**Background**
Our brand sells long-range FPV (first-person view) kits to hobby pilots and has them made under contract. We need a bare quadcopter frame for 10-inch (254 mm) propellers. Pilots fit their own motors, boards, camera and battery. They crash often and treat the frame as a consumable, so it must be cheap.

**Goals**
- Volume: 10,000 a year.
- Mass: 300 g, without the pilot's equipment.
- When a crash breaks an arm, the pilot can repair the frame cheaply with ordinary hand tools.
- Neighbouring propeller discs stay at least 8 mm apart, also at full thrust.
- The camera looks forward between the discs with as wide a clear view as possible, and tilts up 30 degrees.
- The craft cruises about 30 degrees nose down, and 60 in a sprint. The video antenna should stay near upright throughout.

**Constraints**
- Fits a case of 420 x 340 x 90 mm without propellers.
- Loads: 30 N of lift at each motor; a 1 kg battery, pressing with 70 N in a pull-out; knocks of 100 N on the nose, 30 N sideways on a motor and 30 N sideways on the antenna's support.
- Motors: M3 screws on 16 and 19 mm circles or a 16 mm square.
- Boards: 30.5 mm square (M3) or 20 mm square (M2), stacked up to 24 mm high; a video transmitter on a 20 mm square (M2).
- Camera: 19 mm wide, M2 side screws, lens up to 14 mm across.
- Antenna: SMA bulkhead connector. Battery straps: 20 mm.
- The structure must not short a bare board or shade the antennas.
- Outdoor use, -10 to 40 °C, wet grass and grit.
- The maker cuts and machines sheet and bar, moulds plastics and rubber, forms and welds metal, and prints prototypes. Fasteners, castings, coatings and standard stock come from outside suppliers.

# The design

### What the loads ask for

Lift at the motors governs the arms: 30 N at the end of a long cantilever. The 70 N from the battery governs the top deck. The knocks govern what stands at the outside. The 300 g limit works against all of them.

### Placing four 254 mm discs

Two layouts fit the case. Each needs about 20 mm beyond the motor axes for protection.

| Choice | Option | Result | Decision |
|---|---|---|---|
| Layout | Square X, 300 x 300 mm, the most that the case's 340 mm side allows | Discs about 11 mm from the body; 28° of clear view in plan | Rejected |
| Layout | Wide X, 332 x 268 mm | Discs about 23 mm from the body; 48° of clear view | Chosen |
| Structure | One-piece arm plate | One broken arm scraps it all | Rejected |
| Structure | Four separate arms | One outline, turned over for the other hand | Chosen |
| Arm sheet, 7.5 mm | Carbon and epoxy | 156 g for four, 2 mm bend; conducts, shades antennas, dear | Rejected |
| Arm sheet, 7.5 mm | Glass and epoxy | 186 g, 4.9 mm bend; heavier and dearer | Rejected |
| Arm sheet, 7.5 mm | Phenolic laminate | 141 g, 14 mm bend; insulates, cheap | Chosen, with the bend as its price |

The wide X leaves 268 - 254 = 14 mm between front and rear discs, and 78 mm across the body. The motor diagonal is 427 mm, much the same as for the square X, so the arms are no longer.

### The arm, and how far it bends

The arm is 7.5 mm thick and tapers from 16 mm wide at its clamp to 10 mm behind the motor. Four straight arms would weigh 159 g, about 18 g more. The arm leaves its clamp about 170 mm from the motor axis.

- Stress at the outer root screw's hole, if the plates gave no help: 30 x 178 / (12.8 x 7.5² / 6) = 45 MPa. The laminate breaks at about 100 MPa.
- Bend at full thrust, with a modulus of about 7 GPa: 30 x 170³ / (3 x 7,000 x 562) = 12.5 mm for a straight arm. Summed along the taper it is 12% more, 14 mm. In hover, at about 5 N per motor, it is 2.3 mm.
- On a straight arm the motor would tilt inward by 30 x 170² / (2 x 7,000 x 562) = 0.11 rad; the taper makes that 0.13 rad. With propellers 30 mm above the arm, it takes about 2 x 30 x 0.13 x sin 38.5° = 5 mm from the 14 mm gap.

A 6 mm arm would save 28 g but bend 27 mm, so 7.5 mm stays.

### Holding four roots at one centre

The roots meet as points under a 2.5 mm main plate, with 0.2 mm between neighbours, and a 2.5 mm clamp plate closes them from below. Lift becomes a couple over about 35 mm of root: 30 x 170 / 35 = 146 N at the inner end. Two M3 screws per arm, at 0.6 N m, clamp with about 0.6 / (0.2 x 0.003) = 1,000 N each.

The inner screws lie on the 30.5 mm board pattern. Made 30 mm long, they stand 17.5 mm above the main plate as studs for the boards, so the stack needs no holes of its own.

A wedge as thick as the arms fills the angle between the front pair. Without it the clamp plate's front would hang 7.5 mm below the main plate, with nothing between for the second pair of posts to clamp.

### Side braces against a knock on a motor

A 30 N sideways knock would load the outer of the two root screws, 13.7 mm apart, with 30 x 192 / 13.7 = 420 N. Friction holds only about 2 x 1,000 x 0.2 = 400 N, so the joint would work loose. A brace on each side ties the front arm to the rear one, 85 to 93 mm from the motor axes. The two roots then share the knock, which keeps each below that 400 N. If the struck arm's root gave no hold at all, the brace would see at most 30 x 178.2 / (89.4 x cos 38.5°) = 76 N.

The braces are 3 mm thick and 7 mm wide at the waist. With pinned ends they would buckle at 56 N; two screws at each end hold them nearly rigid and raise that to about 225 N. They do little against lift, since both arms rise together.

The frame stands on the nuts under the braces, 4.5 mm below the arms. The clamp plate and its screw heads take 2.5 + 1.65 = 4.15 mm of that.

### The deck, the boards and the battery

Eight posts hold the top plate 28 mm above the main plate. Above the 1.5 mm nuts that leaves 26.5 mm for boards.

With 70 N in the middle of the centre bay, the top plate sees 70 x 66.5 / 4 over a section of 43 x 2.5 mm: 26 MPa. With all of it beside the largest opening in the rear bay, it sees about 46 MPa. Two pairs of slots take the straps. A 3 mm rubber pad lifts the battery 1.35 mm clear of the screw heads.

### Soft parts where it hits the ground

The nose bumper, antenna mount and four motor guards are TPU. They are stretched over posts or motor pads, so they need no screws of their own.

- **Nose:** the lip stands 9.4 mm ahead of the plates. The camera pivots 13.6 mm above the main plate. At 30° a 14 mm lens passes about 2 mm below the top plate.
- **Tail:** the antenna's loop leans back 45°, midway between cruise and sprint, so the antenna stays within 15° of upright.
- **Arm ends:** each guard's hoop reaches 23.8 mm from the motor axis, about 9 mm beyond the arm.

### Pieces and processes at 10,000 a year

| Piece | Count | Material | Process |
|---|---|---|---|
| Arm, wedge | 4, 1 | phenolic laminate, 7.5 mm | routed |
| Main, top and clamp plates | 1 each | phenolic laminate, 2.5 mm | routed |
| Brace | 2 | phenolic laminate, 3 mm | routed |
| Post | 8 | aluminium 6061-T6 | turned, tapped, anodised |
| Battery pad | 1 | rubber | moulded |
| Motor guard, nose bumper, antenna mount | 4, 1, 1 | TPU | injection moulded |

Routing asks for flat pieces and inside corners of at least 1.5 mm radius. The six TPU pieces make 60,000 mouldings a year, which pays for tools. Most of their walls get 0.6 to 1.2° of draft, with faces leaning 4° where the tool halves shut.

Bought parts are 32 M3 button-head screws and 16 M3 press nuts. The nuts stay in the plate and braces, so each joint is driven from one side.

### Leads, assembly and repair

Motor leads run along the tops of the arms to the centre bay. The antenna lead ties to a lug inside the mount's left ear.

1. Press eight nuts into the main plate.
2. Add arms, wedge and clamp plate from below; drive the root and stack screws.
3. Screw on the posts, then the braces with their nuts.
4. Push bumper and antenna mount down their posts.
5. Fit the top plate, the pad and the guards.

To change an arm, take off its motor and guard, free one corner of the boards, remove two root and two brace screws, slacken the clamp and slide the arm outward.

### Check against the brief

| Target | Verdict |
|---|---|
| 300 g | **Missed**: about 320 g, of which the arms are 141 g. Their taper, from 16 to 10 mm wide over 150 mm, saves only about 18 g, at some cost in stiffness and disc gap, so the buyer must be asked whether about 320 g will do |
| Case 420 x 340 x 90 mm | Met: 374 x 307 x 77 mm |
| Discs 8 mm apart | Met at rest: 14 mm; at full thrust about 9 mm with a rigid clamp, so to be tested |
| Clear view, 30° camera tilt | Met: 48° in plan; a 14 mm lens clears the top plate by about 2 mm at 30°, but the soft sill by only 0.2 mm when level, which moulding tolerance can use up, so the sill must be lowered |
| Antenna near upright | Met: within 15° |
| 30 N lift | Not shown for the arm: 45 MPa against about 100 leaves out the notch at the screw hole, which can double it, and fatigue, both to be worked out; the main plate's edge, which holds it down with about 175 N, is to be tested |
| 1 kg battery, 70 N pull-out | Met with the battery centred: 26 MPa against about 100; set back over the largest opening it also bends the main plate's tail, by up to 29 x 27 x 6 / (8.4 x 2.5²) = 89 MPa beside the windows before any notch, so these must shrink and the tail is to be tested |
| 30 N on a motor | Met for the brace: 76 N against 225 N; the guard is to be tested |
| 100 N on the nose | To be tested as an impact; averages 5 MPa if the main plate takes it all |
| 30 N on the antenna's support | To be tested; the loop will bend well over |
| Motor, board, camera, antenna and strap fits | Met, with 26.5 mm of height for 24 mm of boards, if the top board's holes lie within the studs' 17.5 mm; a higher one needs threaded spacers, which aren't in the model yet |
| No shorts or shading | Met for shading, by the laminate; not yet for shorts: posts, nuts and studs are metal, and a bare board could touch them, so insulating spacers and sleeves must be added |
| Arm replacement | Met for tools: a 2 mm hex key turns all the frame's screws; the spare arm's price is open |
| Wet grass, -10 to 40 °C | To be tested: laminate takes up water at cut edges |
| Cheap | Not costed: frame and spare arm both need a price before release |

Weak spots, which stay open:
- The 14 mm bend at full thrust, 1.5 mm of it from the taper, is the main one. It may trouble the flight controller's tuning and needs early flight tests; if it does, the arms need a stiffer sheet, such as glass and epoxy at 45 g more.
- The motor screws don't hold the guard. Clamped through 3 mm of its soft floor they could relax, and a motor that comes loose in flight can bring the craft down on someone. The floor's slots are therefore 6.2 mm wide, so that screw heads of up to 5.7 mm pass through and bear on the arm; whether the guard stays on by its stretch alone is to be tested.
- The main plate's rims beside its tail windows are only 1.7 mm wide. A 30 N side knock on the antenna loop, 76 mm behind their front end, puts about 30 x 76 x 13 / 1,280 = 23 MPa in them if that plate takes it alone.
- Some sink may show on the bumper's feet and behind the antenna mount's lugs.

### Still 20 g too much

The model below is still about 20 g over the target. Before its release the buyer must have answered on that excess.

design.py (build123d, millimetres) builds the pieces and their assembly, and ends with product, the parts list, where each made piece names the folder of its shop programs. Its other words: bodies: what moves as one, the first standing still; joins: how the copies of a body hold; joints: a tree, each at 0 in the pose drawn; order: each copy with the way it comes from, and how far; carries: the load of its use; yearly: how many are made in a year; spec: the ratings, loads, sizes and flows of such a product; drives: what moves each axis.

FILE: design.py
"""10-inch FPV quadcopter frame: four arms clamped under a main plate, two side braces, a top deck on eight posts."""
import math

from build123d import *


# ---- Sheets and levels
ARM_T = 7.5
PLATE_T = 2.5
BRACE_T = 3
PAD_T = 3
POST_L = 28
NUT_H = 1.5
BRACE_Z = NUT_H                     # the frame stands on the nuts under its braces
ARM_Z = BRACE_Z + BRACE_T
CLAMP_Z = ARM_Z - PLATE_T
MAIN_Z = ARM_Z + ARM_T
DECK_Z = MAIN_Z + PLATE_T
TOP_Z = DECK_Z + POST_L
PAD_Z = TOP_Z + PLATE_T

# ---- Holes
M3 = 3
M3_CLEAR = 3.2
M2_CLEAR = 2.2
NUT_HOLE = 4.2                      # shank of an M3 press nut
SLOT_W = 3.2
CORNER_R = 1.5                      # smallest routed inside corner

# ---- Arm: its origin is the motor axis, x points outward, the brace lug is on -y
MOTOR_X, MOTOR_Y = 166, 134
ARM_ANGLE = 38.5
ARM_W = 16                          # at the clamp
NECK_W = 10                         # behind the motor pad
TAPER_X = -167                      # where it starts to narrow, just outside the clamp
SHAFT_HOLE = 7
MOTOR_SLOT = (8, 11.3)              # radii: M3 motor patterns on 16 and 19 circles and on a 16 square
LOBE_NOTCH = 10.7
LOBE_SHOULDER = (4.5, 14.9)
LOBE_TIP = 12.7
LOBE_HEEL = (-12, 13)
NECK_X = -17
LUG_HOLES = (-84.8, -92.8)
LUG_OFFSET = 8.5
LUG_H = 12.5                        # from the arm's centre line
LUG_TOP = (-83, -94.5)
LUG_FOOT = (-76, -102)
ROOT_BOLT = -178.2
ROOT_GAP = 0.2                      # between neighbouring roots
ROOT_TIP = 4                        # the four cut tips leave a hole for leads

# ---- Board patterns
STACK = 30.5                        # 30.5 x 30.5 M3 flight controller
MINI_STACK = 20                     # 20 x 20 M2 boards
VIDEO_Y = 41                        # 20 x 20 M2 video transmitter

# ---- Posts (x, y of the right one of each pair)
NOSE_POST = (16.2, -82)
FRONT_POST = (16.2, -32)
REAR_POST = (18.8, 34.5)
TAIL_POST = (12.8, 91.7)
POST_D = 6
POST_THREAD = 7
POST_DRILL = 9
POST_CORE = 2.5
POST_CHAMFER = 0.3
POST_KNURL = 4                      # a band at each end, to hold it by

# ---- Soft blue parts
DRAFT = 0.6
SHUT_LEAN = 4                       # faces on which the mould's halves close
SLEEVE_BORE = POST_D - 0.3          # stretched over the post
SLEEVE_H = POST_L + 0.2             # the top plate presses the bumper down onto the main plate
BORE_LEAD = 0.3                     # lead-in of the sleeves

# ---- Plates: the right half of each outline, as (x, y, corner radius) from nose to tail
NOSE_EDGE = [(8.5, -82, 3), (14, -86.4, 2), (17, -86.4, 2), (20, -83.5, 2)]
WAIST = [(32.8, -28.5, 2), (34.5, -19, 2), (24, -9, 3), (24, 9, 3), (34.5, 19, 2), (32.8, 28.5, 2)]
CHIN_Y = -48
WEDGE_W = 22.2
WEDGE_FRONT = [(14, CHIN_Y, 2), (17.6, -50.4, 2), (WEDGE_W, -46.2, 2)]
TOP_EDGE = [*NOSE_EDGE, (19, -77, 10), (19, -43, 6), (22.5, -33.5, 6), (26.7, -27, 3), (26.7, -12, 3), (24.7, -8, 3), (24.7, 9, 3),
            (26.7, 13, 3), (26.7, 28, 2), (23.3, 31.5, 4), (18.8, 44, 8), (18.8, 96, 2), (14.3, 97.6, 3), (10.3, 95.8, 2), (7, 89.8, 2)]
MAIN_EDGE = [*NOSE_EDGE, (19.2, -77, 10), (19.2, -33, 2), *WAIST, (25, 32, 3), (20.5, 46, 4), (13, 57, 4), (13, 75.5, 3),
             (19.7, 82, 2), (19.7, 96, 4), (15, 99.5, 4), (8, 97, 3), (4, 92.5, 2)]
CLAMP_EDGE = [(14, CHIN_Y, 2), (17.6, -45, 2), (17.6, -37, 2), (21.4, -33.5, 2), (21.4, -29.5, CORNER_R), (25, -31, 2),
              *WAIST, (25, 31.5, 2), (19, 28.5, 3)]
CHIN_WINDOW = [(9.5, -45, 2), (9.5, -36, 3), (4, -27, 2)]
STRAP_WINDOW = [(14.5, -45.5, 2), (17.8, -48, 2), (20.6, -45.4, 2), (20.6, -37, 2), (14.5, -37, 2)]       # under each strap slot, outline
NOSE_WINDOW = [(5.5, -60, 3), (11.7, -57, 3), (11.7, -51, 3)]
TAIL_WINDOW = [(2.5, 62, 2), (11.3, 62, 3), (11.3, 73.5, 3), (2.5, 73.5, 2)]              # the right one of a pair, inner edge
WEDGE_TIP = 3                       # half the width of its blunt tip
TOP_SLOTS = [(18.4, -26.5, 23), (13.9, 38.5, 79)]       # x, from y, to y: for 20 mm battery straps
MAIN_SLOTS = [(15.4, -66, -42), (4, -45.5, -34)]

# ---- Brace: the right one, about the frame's centre
BRACE_X = 110.2
BRACE_W = 7
BRACE_FLARE = (48, 40)              # y where the inner edge turns in, and its radius
BRACE_HEEL = [(99, 63, 3), (93.8, 66, 2), (93.6, 72, 3), (105, 81, 3)]      # under the lug
BRACE_END = 78

# ---- Battery pad and the openings that it shares with the top plate
PAD_EDGE = [(0, -80.3, 6), (6.3, -76.5, 4), (10, -67.5, 6), (13.4, -64, 3), (12.8, -30, 2), (16.4, -26.5, 2), (16.4, 27, 6),
            (11.8, 36, 6), (11.8, 77, 4), (5, 84, 4)]
HEXAGONS = [(0, 74, 5.8), (0, 58.6, 7.4), (0, 42.8, 5.8), (0, -49.5, 5.8), (6.3, -60.8, 5.4), (-6.3, -60.8, 5.4), (0, -72, 5.8)]
HEXAGON_STEP = 1.1                  # the plate's openings are so much smaller in radius
GRIP_D, GRIP_PITCH = 3.4, 4.6       # the rings of the pad's non-slip face
GRIP_LINE, GRIP_DEPTH = 0.4, 0.3

# ---- Motor guard, in the arm's coordinates
GUARD_FLOOR = 3
GUARD_H = 9.6
GUARD_WALL = 1.3
GUARD_END = -21
GUARD_GRIP = 0.2                    # the cup is so much smaller than the pad all round, and is stretched over it
GUARD_LEAD = 0.3                    # chamfer round the cup's mouth
GUARD_SLOT_W = 6.2                  # lets the heads of the motor screws through, to bear on the arm
GUARD_NOTCH = 12.5
GUARD_SHOULDER = (4.1, 16.3)
GUARD_EDGE = [(GUARD_END, NECK_W / 2 + GUARD_WALL, 0), (-17.7, NECK_W / 2 + GUARD_WALL, 4), (-12.7, 14.2, 5), (-GUARD_SHOULDER[0], GUARD_SHOULDER[1], 4.5),
              (0, GUARD_NOTCH, 0.5), (*GUARD_SHOULDER, 4.5), (16.5, 13, 18), (23.8, 4.2, 10)]
HOOP_WINDOW = [(GUARD_NOTCH, 0, 0.5), (*GUARD_SHOULDER[::-1], 4.5), (14.6, 10.8, 0.6), (21, 2.8, 5)]

# ---- Nose bumper: plan in the frame's x and y, heights from the main plate
CAMERA_W = 19.2                     # for a 19 mm micro camera with M2 side screws
BUMPER_X, BUMPER_BACK, SILL_BACK = 21.7, -77.2, -81
LIP_Z, LIP_H, LIP_R = 3, 5.2, 1.8   # its widest line, its top, and the radius of its rim
UPRIGHT_BACK = [(18.7, BUMPER_BACK, 1), (CAMERA_W / 2, BUMPER_BACK, 0)]
UPRIGHT = [(CAMERA_W / 2, -82.5, 2), (14, -87.2, 2), (19.3, -87.2, 2), (BUMPER_X, -85.2, 2), (BUMPER_X, -82, 1), *UPRIGHT_BACK]
FOOT_BACK = [(BUMPER_X, -79.8, 1), *UPRIGHT_BACK]
FOOT = [(CAMERA_W / 2, -87.6, 2), (12.4, -90.6, 2), (17.6, -90.6, 2), (BUMPER_X, -88, 2), *FOOT_BACK]
FOOT_STEP = [(9, 1), (10.2, 0.8), (10.8, 0.5), (11.7, 0.18), (13.8, 0)]      # height, and the share of the foot's overhang that is left there
LIP_EDGE = [(4.3, -91.2, 2), (8.6, -95.8, 2.5), (17, -95.8, 4), (BUMPER_X, -93, 2.5)]
LIP_RAMP = [(-87, 0), (-96, 2.4)]   # y, height: its underside rises ahead of the main plate
LIP_SLOT = (13.5, -92.2, 4.4, 2.2)  # x, y, length, width
SILL = [(SILL_BACK, LIP_Z, 0), (-81.4, 6.4, 1), (-83.5, 6.4, 3), (-89, LIP_H - 0.2, 0), (-89, LIP_Z, 0)]      # y, height
SOLE_POCKETS = [(6.2, -85.6, 10.4, 5.4, 3.4), (15.8, -87.6, 6.2, 2.2, 8.4)]     # x, y, length, width, depth
CAMERA_AXIS = (-75, 13.6)           # y, height: a 14 mm lens clears the sill, and tilts up under the top plate
CAMERA_HOLE = 2.2                   # M2
CHEEK_HEEL = (-72.2, 12.2)
CHEEK = [(SILL_BACK, LIP_Z), (BUMPER_BACK, LIP_Z), CHEEK_HEEL, (-72.4, 15.6), (-78, 23), (SILL_BACK, 23)]     # upper half
CHEEK_T = 2.6

# ---- Antenna mount: y and height from the foot of the tail posts; "along" runs up the leaning loop, "across" square to it toward the rear
LOOP_LEAN = 45
LOOP_L, LOOP_KNEE = 65.7, 38.5      # along: its end, and where it starts to narrow
LOOP_W, LOOP_TOP_W = 31, 18.6
LOOP_FRONT, LOOP_BACK = -26, -0.2   # across: the platform's edges
LOOP_DEPTH = 45                     # from its front to behind the ears
LOOP_DRAFT = 0.8
LOOP_T = 2.8                        # at the front
PLATFORM_T = 3
CHEEK_FRONT = [(LOOP_FRONT, LOOP_L, 1.5), (-17.5, 56.5, 20), (-13.8, 45, 20)]        # across, along, radius
SLEEVE_D = 7.6                      # at the foot
SHOULDER_L = 9.5                    # behind each sleeve, under the top plate
EAR_X = 10.8                        # inner face of the ears, which are thicker than the cheeks above them
EAR_LEDGE = 15                      # height
EAR_TOP, EAR_BACK = 29.6, 15.6      # along, across
EAR_FOOT = [(0, 1, 0), (3.8, 1.5, 0), (29.8, 6.9, 3)]                               # y, height, radius
TAB_TOP, TAB_T = 33.3, 2.8
TAB_TIP = (10.6, 14.7)              # x from and to
TAB_ROOT = {1: (10, 14.5), -1: (10, 13.4)}        # right and left
LUG_Y, LUG_Z = (22.2, 33), 9        # a lug inside each ear carries its tab
LUG_X = {1: (9.2, 9.4), -1: (4.1, 5.6)}       # inner face at its front and its rear: the left one stands out, to tie the antenna lead to
SMA_AT, SMA_HOLE = -11, 6.5         # across, diameter: SMA bulkhead connector

# ---- ISO 7380 M3 button head, and S-M3-2 press nut: the long shank gives it one diameter of thread
HEAD_D, HEAD_H, HEAD_RIM = 5.7, 1.65, 0.25
KEY_AF, KEY_DEPTH = 2, 1.04
NUT_D, NUT_SHANK = 6.35, 1.38

# ---- Screw lengths
SCREWS = {"Top screw": 8, "Post screw": 8, "Brace screw": 12, "Root screw": 16, "Wedge screw": 18, "Stack screw": 30}

GUARD_RIM = Plane((0, 0, GUARD_H), x_dir=(1, 0, 0), z_dir=(0, 0, -1))
LOOP = Plane.XY.rotated((LOOP_LEAN - 90, 0, 0))     # y across the loop, z along it
LOOP_FACE = Plane(LOOP.location * Plane.XZ.offset(1 - LOOP_FRONT).location)
SHOULDER = Plane.XY.rotated((SHUT_LEAN, 0, 0)).moved(Pos(0, 0, POST_L))     # rises to the rear, where the top plate presses on it
ON_FLOOR = (Align.CENTER, Align.CENTER, Align.MIN)
ARM_PLANE = Plane((MOTOR_X, MOTOR_Y, 0), x_dir=(math.cos(math.radians(ARM_ANGLE)), math.sin(math.radians(ARM_ANGLE)), 0), z_dir=(0, 0, 1))


def on_frame(x, y):
    """A point of the rear right arm, in the frame's plan."""
    return tuple(ARM_PLANE.from_local_coords((x, y, 0)))[:2]


def on_arm(x, y):
    """A point of the frame's plan, in the rear right arm's coordinates."""
    return tuple(ARM_PLANE.to_local_coords(Vector(x, y, 0)))[:2]


def edge_y(x, offset):
    """The frame's y, at x, of a line that runs `offset` behind the rear right arm's centre line."""
    angle = math.radians(ARM_ANGLE)
    return MOTOR_Y - (MOTOR_X - x) * math.tan(angle) + offset / math.cos(angle)


def arm_half(x):
    """Half the arm's width at x, along its taper."""
    return (NECK_W + (ARM_W - NECK_W) * (NECK_X - x) / (NECK_X - TAPER_X)) / 2


def slope(degrees):
    return math.tan(math.radians(degrees))


def pair(x, y):
    return [(x, y), (-x, y)]


def four(x, y):
    return pair(x, y) + pair(x, -y)


def both_sides(half):
    """A whole outline from its right half."""
    return [*half, *[(-x, *rest) for x, *rest in reversed(half) if x]]


def left_one(corners):
    return [(-x, *rest) for x, *rest in corners]


def both_ends(half):
    """A whole outline from its half on +y."""
    return [*half, *[(x, -y, *rest) for x, y, *rest in reversed(half) if y]]


def rounded(corners):
    """The face inside corners (x, y, radius)."""
    with BuildSketch(mode=Mode.PRIVATE) as sketch:
        with BuildLine():
            Polyline([corner[:2] for corner in corners], close=True)
        make_face()
        for x, y, radius in corners:
            if radius:
                fillet(sketch.vertices().sort_by_distance((x, y, 0))[0], radius)
    face = sketch.face()
    return face if face.normal_at().Z > 0 else -face


ROOT_BOLTS = four(*on_frame(ROOT_BOLT, 0))
STACK_BOLTS = four(STACK / 2, STACK / 2)
MINI_HOLES = four(MINI_STACK / 2, MINI_STACK / 2)
VIDEO_HOLES = [(x, VIDEO_Y + y) for x, y in MINI_HOLES]
BRACE_HOLES = [(x, side * y) for side in (1, -1) for x, y in (on_frame(u, -LUG_OFFSET) for u in LUG_HOLES)]
BRACE_BOLTS = BRACE_HOLES + [(-x, -y) for x, y in BRACE_HOLES]
OPEN_POSTS = pair(*NOSE_POST) + pair(*REAR_POST) + pair(*TAIL_POST)
POSTS = OPEN_POSTS + pair(*FRONT_POST)
MOTOR_PAD = both_ends([(NECK_X, NECK_W / 2, 5.5), (*LOBE_HEEL, 4), (-LOBE_SHOULDER[0], LOBE_SHOULDER[1], 3.5), (0, LOBE_NOTCH, CORNER_R),
                       (*LOBE_SHOULDER, 3.5), (LOBE_TIP, LOBE_TIP, 2.5), (*LOBE_SHOULDER[::-1], 3.5), (LOBE_NOTCH, 0, CORNER_R)])


def motor_slots(width):
    with BuildSketch(mode=Mode.PRIVATE) as slots:
        with PolarLocations(sum(MOTOR_SLOT) / 2, 4, start_angle=45):
            SlotCenterToCenter(MOTOR_SLOT[1] - MOTOR_SLOT[0], width)
    return slots.sketch


def strap_slots(x, start, end):
    with BuildSketch(mode=Mode.PRIVATE) as slots:
        with Locations(*pair(x, (start + end) / 2)):
            SlotOverall(end - start, SLOT_W, rotation=90)
    return slots.sketch


def hexagons(smaller):
    with BuildSketch(mode=Mode.PRIVATE) as openings:
        for x, y, radius in HEXAGONS:
            with Locations((x, y)):
                RegularPolygon(radius - smaller, 6, rotation=90)
        fillet(openings.vertices(), CORNER_R)
    return openings.sketch


def make_arm():
    half, gap = ARM_W / 2, ROOT_GAP / 2
    lug = [(LUG_FOOT[0], -arm_half(LUG_FOOT[0]), 8), (LUG_TOP[0], -LUG_H, 4), (LUG_TOP[1], -LUG_H, 4), (LUG_FOOT[1], -arm_half(LUG_FOOT[1]), 8)]
    side_x = (gap - edge_y(0, -half)) / math.tan(math.radians(ARM_ANGLE))
    root = [on_arm(side_x, gap), on_arm(ROOT_TIP, gap), on_arm(gap, ROOT_TIP), on_arm(gap, edge_y(gap, half))]
    with BuildPart() as arm:
        with BuildSketch():
            add(rounded([*MOTOR_PAD, *lug, (TAPER_X, -half, 0), *[(*corner, 1) for corner in root], (TAPER_X, half, 0)]))
            add(motor_slots(M3_CLEAR), mode=Mode.SUBTRACT)
        extrude(amount=ARM_T)
        Hole(SHAFT_HOLE / 2)
        with Locations(*[(x, -LUG_OFFSET) for x in LUG_HOLES], (ROOT_BOLT, 0), on_arm(*STACK_BOLTS[0])):
            Hole(M3_CLEAR / 2)
        with Locations(on_arm(*MINI_HOLES[0])):
            Hole(M2_CLEAR / 2)
    return arm.part


def make_brace():
    with BuildPart() as brace:
        with BuildSketch():
            add(rounded(both_ends([(BRACE_X - BRACE_W, *BRACE_FLARE), *BRACE_HEEL, (BRACE_X, BRACE_END, 3)])))
        extrude(amount=BRACE_T)
        with Locations(*BRACE_HOLES):
            Hole(NUT_HOLE / 2)
    return brace.part


def make_main_plate():
    with BuildPart() as plate:
        with BuildSketch():
            add(rounded(both_sides(MAIN_EDGE)))
            for window in (both_sides(NOSE_WINDOW), TAIL_WINDOW, left_one(TAIL_WINDOW)):
                add(rounded(window), mode=Mode.SUBTRACT)
            for slot in MAIN_SLOTS:
                add(strap_slots(*slot), mode=Mode.SUBTRACT)
        extrude(amount=PLATE_T)
        with Locations(*ROOT_BOLTS, *STACK_BOLTS):
            Hole(NUT_HOLE / 2)
        with Locations(*POSTS, (0, 0)):
            Hole(M3_CLEAR / 2)
        with Locations(*MINI_HOLES, *VIDEO_HOLES):
            Hole(M2_CLEAR / 2)
    return plate.part


def make_clamp_plate():
    with BuildPart() as plate:
        with BuildSketch():
            add(rounded(both_sides(CLAMP_EDGE)))
            add(rounded(both_sides(CHIN_WINDOW)), mode=Mode.SUBTRACT)
        extrude(amount=PLATE_T)
        with Locations(*ROOT_BOLTS, *STACK_BOLTS, *pair(*FRONT_POST), (0, 0)):
            Hole(M3_CLEAR / 2)
        with Locations(*MINI_HOLES):
            Hole(M2_CLEAR / 2)
    return plate.part


def make_wedge():
    """Fills the angle between the front arms."""
    flank = [(x, -edge_y(x, ARM_W / 2 + ROOT_GAP), 1) for x in (WEDGE_W, WEDGE_TIP)]
    with BuildPart() as wedge:
        with BuildSketch():
            add(rounded(both_sides([*WEDGE_FRONT, *flank])))
            for window in (both_sides(CHIN_WINDOW), STRAP_WINDOW, left_one(STRAP_WINDOW)):
                add(rounded(window), mode=Mode.SUBTRACT)
        extrude(amount=ARM_T)
        with Locations(*pair(*FRONT_POST)):
            Hole(M3_CLEAR / 2)
    return wedge.part


def make_top_plate():
    with BuildPart() as plate:
        with BuildSketch():
            add(rounded(both_sides(TOP_EDGE)))
            add(hexagons(HEXAGON_STEP), mode=Mode.SUBTRACT)
            for slot in TOP_SLOTS:
                add(strap_slots(*slot), mode=Mode.SUBTRACT)
        extrude(amount=PLATE_T)
        with Locations(*POSTS):
            Hole(M3_CLEAR / 2)
    return plate.part


def pad_face():
    with BuildSketch(mode=Mode.PRIVATE) as pad:
        add(rounded(both_sides(PAD_EDGE)))
        add(hexagons(0), mode=Mode.SUBTRACT)
    return pad.face()


def grip_centres():
    """Staggered rows of rings, wherever a whole one fits on the pad."""
    face, row = pad_face(), GRIP_PITCH * math.sin(math.radians(60))
    rims, box = Compound(face.edges()), face.bounding_box()
    rows, columns = int(box.max.Y / row), int(box.max.X / GRIP_PITCH) + 1
    grid = [((i + j % 2 / 2) * GRIP_PITCH, j * row) for j in range(-rows, rows + 1) for i in range(-columns, columns + 1)]
    return [p for p in grid if face.is_inside((*p, 0)) and rims.distance_to((*p, 0)) > GRIP_D / 2 + GRIP_LINE]


def make_battery_pad():
    with BuildPart() as pad:
        extrude(pad_face(), amount=PAD_T, dir=(0, 0, 1))
        with BuildSketch(Plane.XY.offset(PAD_T)):
            with Locations(*grip_centres()):
                Circle((GRIP_D + GRIP_LINE) / 2)
                Circle((GRIP_D - GRIP_LINE) / 2, mode=Mode.SUBTRACT)
        extrude(amount=-GRIP_DEPTH, mode=Mode.SUBTRACT)
    return pad.part


def make_post():
    with BuildPart() as post:
        Cylinder(POST_D / 2, POST_L, align=ON_FLOOR)
        chamfer(post.edges().filter_by(GeomType.CIRCLE), POST_CHAMFER)
        with BuildSketch(Plane.XZ):
            point = POST_CORE / 2 / math.tan(math.radians(59))
            Polygon((0, 0), (M3 / 2, 0), (M3 / 2, POST_THREAD), (POST_CORE / 2, POST_THREAD), (POST_CORE / 2, POST_DRILL), (0, POST_DRILL + point), align=None)
            mirror(about=Plane.XZ.offset(-POST_L / 2))
        revolve(axis=Axis.Z, mode=Mode.SUBTRACT)
    return post.part


def guard_body():
    """The guard's outer shape, without its hollows."""
    with BuildPart(mode=Mode.PRIVATE) as body:
        with BuildSketch(GUARD_RIM):
            add(rounded(both_ends(GUARD_EDGE)))
        extrude(amount=GUARD_H, taper=DRAFT)
        split(bisect_by=Plane((GUARD_END, 0, GUARD_H), z_dir=(1, 0, slope(SHUT_LEAN))))
    return body.part


def make_motor_guard():
    """A soft cup that is stretched onto the motor pad from below, with a hoop that takes knocks on the tip. The heads of the buyer's motor screws pass through its floor and bear on the arm."""
    open_end = GUARD_END - 2 * GUARD_WALL
    with BuildPart() as guard:
        add(guard_body())
        with BuildSketch(GUARD_RIM):
            add(rounded(both_ends(HOOP_WINDOW)))
        extrude(amount=GUARD_H, taper=DRAFT, mode=Mode.SUBTRACT)
        with BuildSketch(GUARD_RIM) as cup:
            add(rounded([*MOTOR_PAD, (open_end, -arm_half(open_end), 0), (open_end, arm_half(open_end), 0)]))
            offset(amount=-GUARD_GRIP)
        extrude(amount=GUARD_H - GUARD_FLOOR, taper=DRAFT, mode=Mode.SUBTRACT)
        chamfer([edge for edge in guard.edges().group_by(Axis.Z)[-1] if cup.sketch.distance_to(edge @ 0.5) < GUARD_GRIP], GUARD_LEAD)
        with BuildSketch():
            add(motor_slots(GUARD_SLOT_W))
        extrude(amount=GUARD_FLOOR, mode=Mode.SUBTRACT)
    return guard.part


def upright_section(height, share):
    """The right upright's plan at a height, with that share of the foot's overhang."""
    corners = [(x + (u - x) * share, y + (v - y) * share, radius) for (x, y, radius), (u, v, _) in zip(UPRIGHT, FOOT)]
    with BuildSketch(mode=Mode.PRIVATE) as section:
        add(rounded(corners))
        if height > LIP_Z:
            offset(amount=(LIP_Z - height) * slope(DRAFT))
    return Pos(0, 0, height) * section.face()


def sleeve_bore(height):
    with BuildPart(mode=Mode.PRIVATE) as bore:
        Cylinder(SLEEVE_BORE / 2, height, align=ON_FLOOR)
        Cone(SLEEVE_BORE / 2 + BORE_LEAD, SLEEVE_BORE / 2, BORE_LEAD, align=ON_FLOOR)
    return bore.part


def bumper_hollows():
    """The bores, and the pockets that keep the walls of sill and feet even."""
    with BuildPart(mode=Mode.PRIVATE) as hollows:
        with Locations(*pair(*NOSE_POST)):
            add(sleeve_bore(SLEEVE_H))
        for x, y, length, width, depth in SOLE_POCKETS:
            with BuildSketch():
                with Locations(*pair(x, y)):
                    RectangleRounded(length, width, 1)
            extrude(amount=depth, taper=2 * DRAFT)
    return hollows.part


def make_nose_bumper():
    """Two uprights that grip the nose posts, on stepped feet, with the camera's cheeks, joined by a sill and a round-nosed lip."""
    step = [upright_section(*row) for row in FOOT_STEP]
    with BuildPart() as bumper:
        loft([upright_section(LIP_Z, 1), step[0]])
        loft(step)
        loft([step[-1], upright_section(SLEEVE_H, 0)])
        with BuildPart() as cheek:
            with BuildSketch(Plane.XY.offset(LIP_Z)):
                with Locations(((CAMERA_W + CHEEK_T) / 2, CAMERA_AXIS[0])):
                    Rectangle(CHEEK_T, POST_L)
            extrude(amount=POST_L, taper=DRAFT)
            with BuildSketch(Plane.YZ):
                Polygon(*CHEEK, align=None)
                with Locations(CAMERA_AXIS):
                    Circle(CAMERA_HOLE / 2, mode=Mode.SUBTRACT)
            extrude(amount=BUMPER_X, mode=Mode.INTERSECT)
        mirror(about=Plane.YZ)
        with BuildPart() as lip:
            with BuildSketch(Plane.XY.offset(LIP_Z)):
                add(rounded(both_sides([*LIP_EDGE, (BUMPER_X, SILL_BACK - 1, 0)])))
            extrude(amount=LIP_H - LIP_Z)
            draft(lip.faces().filter_by(Plane.XY, reverse=True), Plane.XY.offset(LIP_Z), DRAFT)
            fillet(lip.edges().group_by(Axis.Z)[-1].sort_by(Axis.Y)[:-1], LIP_R)
        with BuildPart() as sole:
            with BuildSketch(Plane.XY.offset(LIP_Z)):
                add(rounded(both_sides([*LIP_EDGE, *FOOT_BACK, (CAMERA_W / 2, SILL_BACK, 0)])))
            extrude(amount=-LIP_Z)
            draft(sole.faces().filter_by(Plane.XY, reverse=True), Plane.XY.offset(LIP_Z), -DRAFT)
        with BuildSketch(Plane.YZ):
            add(rounded(SILL))
        extrude(amount=NOSE_POST[0], both=True)
        with BuildSketch(Plane.YZ):
            Polygon(*LIP_RAMP, (LIP_RAMP[1][0], 0), align=None)
        extrude(amount=BUMPER_X, both=True, mode=Mode.SUBTRACT)
        with BuildSketch(Plane.XY.offset(LIP_Z)):
            with Locations(*pair(*LIP_SLOT[:2])):
                SlotOverall(*LIP_SLOT[2:])
        extrude(amount=LIP_Z, both=True, taper=-SHUT_LEAN, mode=Mode.SUBTRACT)
        add(bumper_hollows(), mode=Mode.SUBTRACT)
    return bumper.part


def on_loop(across, along):
    """A place on the leaning loop, as y and height."""
    return tuple(LOOP.from_local_coords((0, across, along)))[1:]


def loop_side():
    """The antenna mount's outline from the side."""
    leaning = [(EAR_BACK, EAR_TOP, 0), (LOOP_BACK, EAR_TOP, 0.5), (LOOP_BACK, LOOP_L, 2), *CHEEK_FRONT]
    shoulder = [(y, POST_L + y * slope(SHUT_LEAN), radius) for y, radius in ((SHOULDER_L, 3), (0, 0))]
    return rounded([*EAR_FOOT, *[(*on_loop(*corner), radius) for *corner, radius in leaning], *shoulder])


def loop_window():
    """The room between the cheeks."""
    base, top = LOOP_W / 2 - LOOP_T, LOOP_TOP_W / 2 - LOOP_T
    taper = (base - top) / (LOOP_L - LOOP_KNEE)
    with BuildPart(mode=Mode.PRIVATE) as window:
        with BuildSketch(LOOP_FACE):
            add(rounded(both_sides([(base, 0, 0), (base, LOOP_KNEE, 20), (top + PLATFORM_T * taper, LOOP_L - PLATFORM_T, 1.5)])))
        extrude(amount=-LOOP_DEPTH, taper=-LOOP_DRAFT)
        split(bisect_by=Plane.XY.offset(EAR_LEDGE))
    return window.part


def sma_hole():
    return LOOP * Pos(0, SMA_AT, LOOP_L - PLATFORM_T / 2) * Cylinder(SMA_HOLE / 2, 2 * PLATFORM_T, mode=Mode.PRIVATE)


def mount_bores():
    with BuildPart(mode=Mode.PRIVATE) as bores:
        with Locations(*pair(TAIL_POST[0], 0)):
            add(sleeve_bore(POST_L + 1))
        split(bisect_by=SHOULDER, keep=Keep.BOTTOM)
    return bores.part


def make_antenna_mount():
    """Two sleeves that grip the tail posts, and a loop that leans back to a platform. Behind each cheek an ear carries a tab."""
    base, top = LOOP_W / 2, LOOP_TOP_W / 2
    with BuildPart() as mount:
        with BuildSketch(LOOP_FACE):
            add(rounded(both_sides([(base, -1, 0), (base, LOOP_KNEE, 20), (top, LOOP_L + 0.9, 3)])))
        extrude(amount=-LOOP_DEPTH, taper=LOOP_DRAFT)
        add(loop_window(), mode=Mode.SUBTRACT)
        with BuildSketch(Plane.XZ):
            Polygon(*both_sides([(EAR_X + EAR_LEDGE * slope(DRAFT), 0), (EAR_X, EAR_LEDGE + 1)]), align=None)
        extrude(amount=-LOOP_DEPTH, taper=-DRAFT, mode=Mode.SUBTRACT)
        for side, faces in LUG_X.items():
            for y, inner in zip(LUG_Y, faces):
                draw = (y - LUG_Y[0]) * slope(DRAFT)
                with BuildSketch(Plane.XZ.offset(-y)):
                    with Locations((side * (inner + TAIL_POST[0]) / 2, (LUG_Z + draw + EAR_LEDGE) / 2)):
                        Rectangle(TAIL_POST[0] - inner, EAR_LEDGE - LUG_Z - draw)
            loft()
        with BuildSketch(Plane.YZ):
            add(loop_side())
        extrude(amount=LOOP_W, both=True, mode=Mode.INTERSECT)
        for side, root in TAB_ROOT.items():
            for along, (inner, outer) in ((EAR_TOP, root), (TAB_TOP, TAB_TIP)):
                with BuildSketch(LOOP.offset(along)):
                    with Locations((side * (inner + outer) / 2, EAR_BACK - TAB_T / 2)):
                        Rectangle(outer - inner, TAB_T)
            loft()
        with BuildPart():       # the sleeves
            with Locations(*pair(TAIL_POST[0], 0)):
                Cone(SLEEVE_D / 2, SLEEVE_D / 2 + (POST_L + 1) * slope(DRAFT), POST_L + 1, align=ON_FLOOR)
            split(bisect_by=SHOULDER, keep=Keep.BOTTOM)
        add([mount_bores(), sma_hole()], mode=Mode.SUBTRACT)
    return mount.part


def make_screw(length):
    """ISO 7380 M3."""
    with BuildPart() as screw:
        with BuildSketch(Plane.XZ):
            with BuildLine():
                Polyline((KEY_AF * 0.6, HEAD_H), (0, HEAD_H), (0, -length), (M3 / 2 - 0.35, -length), (M3 / 2, 0.35 - length), (M3 / 2, 0), (HEAD_D / 2, 0), (HEAD_D / 2, HEAD_RIM))
                RadiusArc((HEAD_D / 2, HEAD_RIM), (KEY_AF * 0.6, HEAD_H), -M3)
            make_face()
        revolve(axis=Axis.Z)
        with BuildSketch(Plane.XY.offset(HEAD_H)):
            RegularPolygon(KEY_AF / 2, 6, major_radius=False)
        extrude(amount=-KEY_DEPTH, mode=Mode.SUBTRACT)
    return screw.part


def make_press_nut():
    with BuildPart() as nut:
        Cylinder(NUT_D / 2, NUT_H, align=ON_FLOOR)
        Cylinder(NUT_HOLE / 2, NUT_SHANK, align=(Align.CENTER, Align.CENTER, Align.MAX))
        Hole(M3 / 2)
    return nut.part


if __name__ == "__main__":
    arm, brace, post, guard, nut = make_arm(), make_brace(), make_post(), make_motor_guard(), make_press_nut()
    screw = {name: make_screw(length) for name, length in SCREWS.items()}
    over = Rot(180, 0, 0)
    stations = [Rot(0, 0, turn) * Pos(MOTOR_X, hand * MOTOR_Y, ARM_Z) * Rot(0, 0, hand * ARM_ANGLE) for hand in (1, -1) for turn in (0, 180)]
    assembly = Compound(children=[
        Pos(0, 0, MAIN_Z) * make_main_plate(),  # Main plate-1
        *[place * arm for place in stations[:2]],  # Arm
        *[place * Pos(0, 0, ARM_T) * over * arm for place in stations[2:]],  # Arm
        Pos(0, 0, ARM_Z) * make_wedge(),  # Wedge-1
        Pos(0, 0, CLAMP_Z) * make_clamp_plate(),  # Clamp plate-1
        *[Pos(0, 0, BRACE_Z) * Rot(0, 0, turn) * brace for turn in (0, 180)],  # Brace
        *[Pos(*at, DECK_Z) * post for at in POSTS],  # Post
        Pos(0, 0, DECK_Z) * make_nose_bumper(),  # Nose bumper-1
        Pos(0, TAIL_POST[1], DECK_Z) * make_antenna_mount(),  # Antenna mount-1
        Pos(0, 0, TOP_Z) * make_top_plate(),  # Top plate-1
        Pos(0, 0, PAD_Z) * make_battery_pad(),  # Battery pad-1
        *[place * Pos(0, 0, -GUARD_FLOOR) * guard for place in stations],  # Motor guard
        *[Pos(*at, DECK_Z) * nut for at in ROOT_BOLTS + STACK_BOLTS],  # Root nut
        *[Pos(*at, BRACE_Z) * over * nut for at in BRACE_BOLTS],  # Brace nut
        *[Pos(*at, CLAMP_Z) * over * screw["Root screw"] for at in ROOT_BOLTS],  # Root screw
        *[Pos(*at, CLAMP_Z) * over * screw["Stack screw"] for at in STACK_BOLTS],  # Stack screw
        *[Pos(*at, CLAMP_Z) * over * screw["Wedge screw"] for at in pair(*FRONT_POST)],  # Wedge screw
        *[Pos(*at, MAIN_Z) * over * screw["Post screw"] for at in OPEN_POSTS],  # Post screw
        *[Pos(*at, MAIN_Z) * screw["Brace screw"] for at in BRACE_BOLTS],  # Brace screw
        *[Pos(*at, PAD_Z) * screw["Top screw"] for at in POSTS],  # Top screw
    ])


def copies(name, last, first=1):
    return [f"{name}-{k}" for k in range(first, last + 1)]


UP, DOWN = [0, 0, 1], [0, 0, -1]
LOOP_TIP = on_loop(LOOP_BACK, LOOP_L)
CARBON = {"material": "phenolic laminate", "finish": "#2c2d2f plastic"}
SOFT = {"material": "TPU", "finish": "#10289c plastic"}                     # 95 Shore A
PRESS_NUT = {"bought": "press nut M3 with serrated collar, S-M3-2", "material": "steel", "finish": "zinc steel", "grams": 0.35,
             "threads": [{"male": False, "d": M3, "pitch": 0.5, "from": [0, 0, NUT_H], "to": [0, 0, -NUT_SHANK]}]}

product = {
    "name": "10-inch FPV quadcopter frame",
    "yearly": 10000,
    "pieces": {
        "Main plate": {"folder": "main_plate", **CARBON},
        "Arm": {"folder": "arm", **CARBON},
        "Wedge": {"folder": "wedge", **CARBON},
        "Clamp plate": {"folder": "clamp_plate", **CARBON},
        "Brace": {"folder": "brace", **CARBON},
        "Top plate": {"folder": "top_plate", **CARBON},
        "Post": {"folder": "post", "material": "aluminium 6061-T6", "finish": "#1c1c1a anodised"},
        "Battery pad": {"folder": "battery_pad", "material": "rubber", "finish": "black rubber"},
        "Motor guard": {"folder": "motor_guard", **SOFT},
        "Nose bumper": {"folder": "nose_bumper", **SOFT},
        "Antenna mount": {"folder": "antenna_mount", **SOFT},
        "Root nut": PRESS_NUT,
        "Brace nut": PRESS_NUT,
        **{name: {"bought": f"ISO7380 M3x{length}", "finish": "blackened steel"} for name, length in SCREWS.items()},
    },
    "bodies": {"frame": ["Main plate-1"]},
    "joins": [
        *[[nut, "Main plate-1", "press"] for nut in copies("Root nut", 8)],
        *[[nut, "Brace-1", "press"] for nut in copies("Brace nut", 4)],
        *[[nut, "Brace-2", "press"] for nut in copies("Brace nut", 8, 5)],
        *[[guard, arm, "press"] for guard, arm in zip(copies("Motor guard", 4), copies("Arm", 4))],     # a stretch fit of the soft cup
        *[["Nose bumper-1", post, "press"] for post in copies("Post", 2)],           # the soft sleeves are stretched over the posts
        *[["Antenna mount-1", post, "press"] for post in copies("Post", 6, 5)],
        ["Battery pad-1", "Top plate-1", "glue"],       # its self-adhesive back
    ],
    "joints": [],
    "drives": [],       # the frame is sold without motors
    # Every screw goes in with medium threadlocker and is tightened to 0.6 N m
    "order": [
        {"put": ["Main plate-1"]},
        {"put": copies("Root nut", 8), "from": UP, "travel": 10},
        *[{"put": [piece], "from": DOWN, "travel": 15} for piece in [*copies("Arm", 4), "Wedge-1", "Clamp plate-1"]],
        {"put": copies("Root screw", 4), "from": DOWN, "travel": 25},
        {"put": copies("Stack screw", 4), "from": DOWN, "travel": 40},
        {"put": copies("Post", 8), "from": UP, "travel": 30},
        {"put": copies("Wedge screw", 2), "from": DOWN, "travel": 25},
        {"put": copies("Post screw", 6), "from": DOWN, "travel": 25},
        {"group": "right brace", "steps": [{"put": ["Brace-1"]}, {"put": copies("Brace nut", 4), "from": DOWN, "travel": 10}]},
        {"put": ["@right brace"], "from": DOWN, "travel": 15},
        {"put": copies("Brace screw", 4), "from": UP, "travel": 20},
        {"group": "left brace", "steps": [{"put": ["Brace-2"]}, {"put": copies("Brace nut", 8, 5), "from": DOWN, "travel": 10}]},
        {"put": ["@left brace"], "from": DOWN, "travel": 15},
        {"put": copies("Brace screw", 8, 5), "from": UP, "travel": 20},
        {"put": ["Nose bumper-1", "Antenna mount-1"], "from": UP, "travel": 35},
        {"put": ["Top plate-1"], "from": UP, "travel": 40},
        {"put": copies("Top screw", 8), "from": UP, "travel": 15},
        {"put": ["Battery pad-1"], "from": UP, "travel": 35},
        {"put": copies("Motor guard", 4), "from": DOWN, "travel": 15},
    ],
    "carries": [{"on": ["Battery pad-1"], "newtons": 10}],      # a 1 kg battery
    "spec": {
        "grams": 300,
        "loads": [
            {"on": "Arm-1", "newtons": 30, "way": UP, "at": [MOTOR_X, MOTOR_Y, MAIN_Z]},        # one motor at full thrust
            {"on": "Top plate-1", "newtons": 70, "way": DOWN, "at": [0, 0, PAD_Z]},             # the battery in a pull-out
            {"on": "Nose bumper-1", "newtons": 100, "way": [0, 1, 0]},                          # a knock on the nose
            {"on": "Antenna mount-1", "newtons": 30, "way": [1, 0, 0], "at": [0, TAIL_POST[1] + LOOP_TIP[0], DECK_Z + LOOP_TIP[1]]},     # a knock on the loop
        ],
    },
}
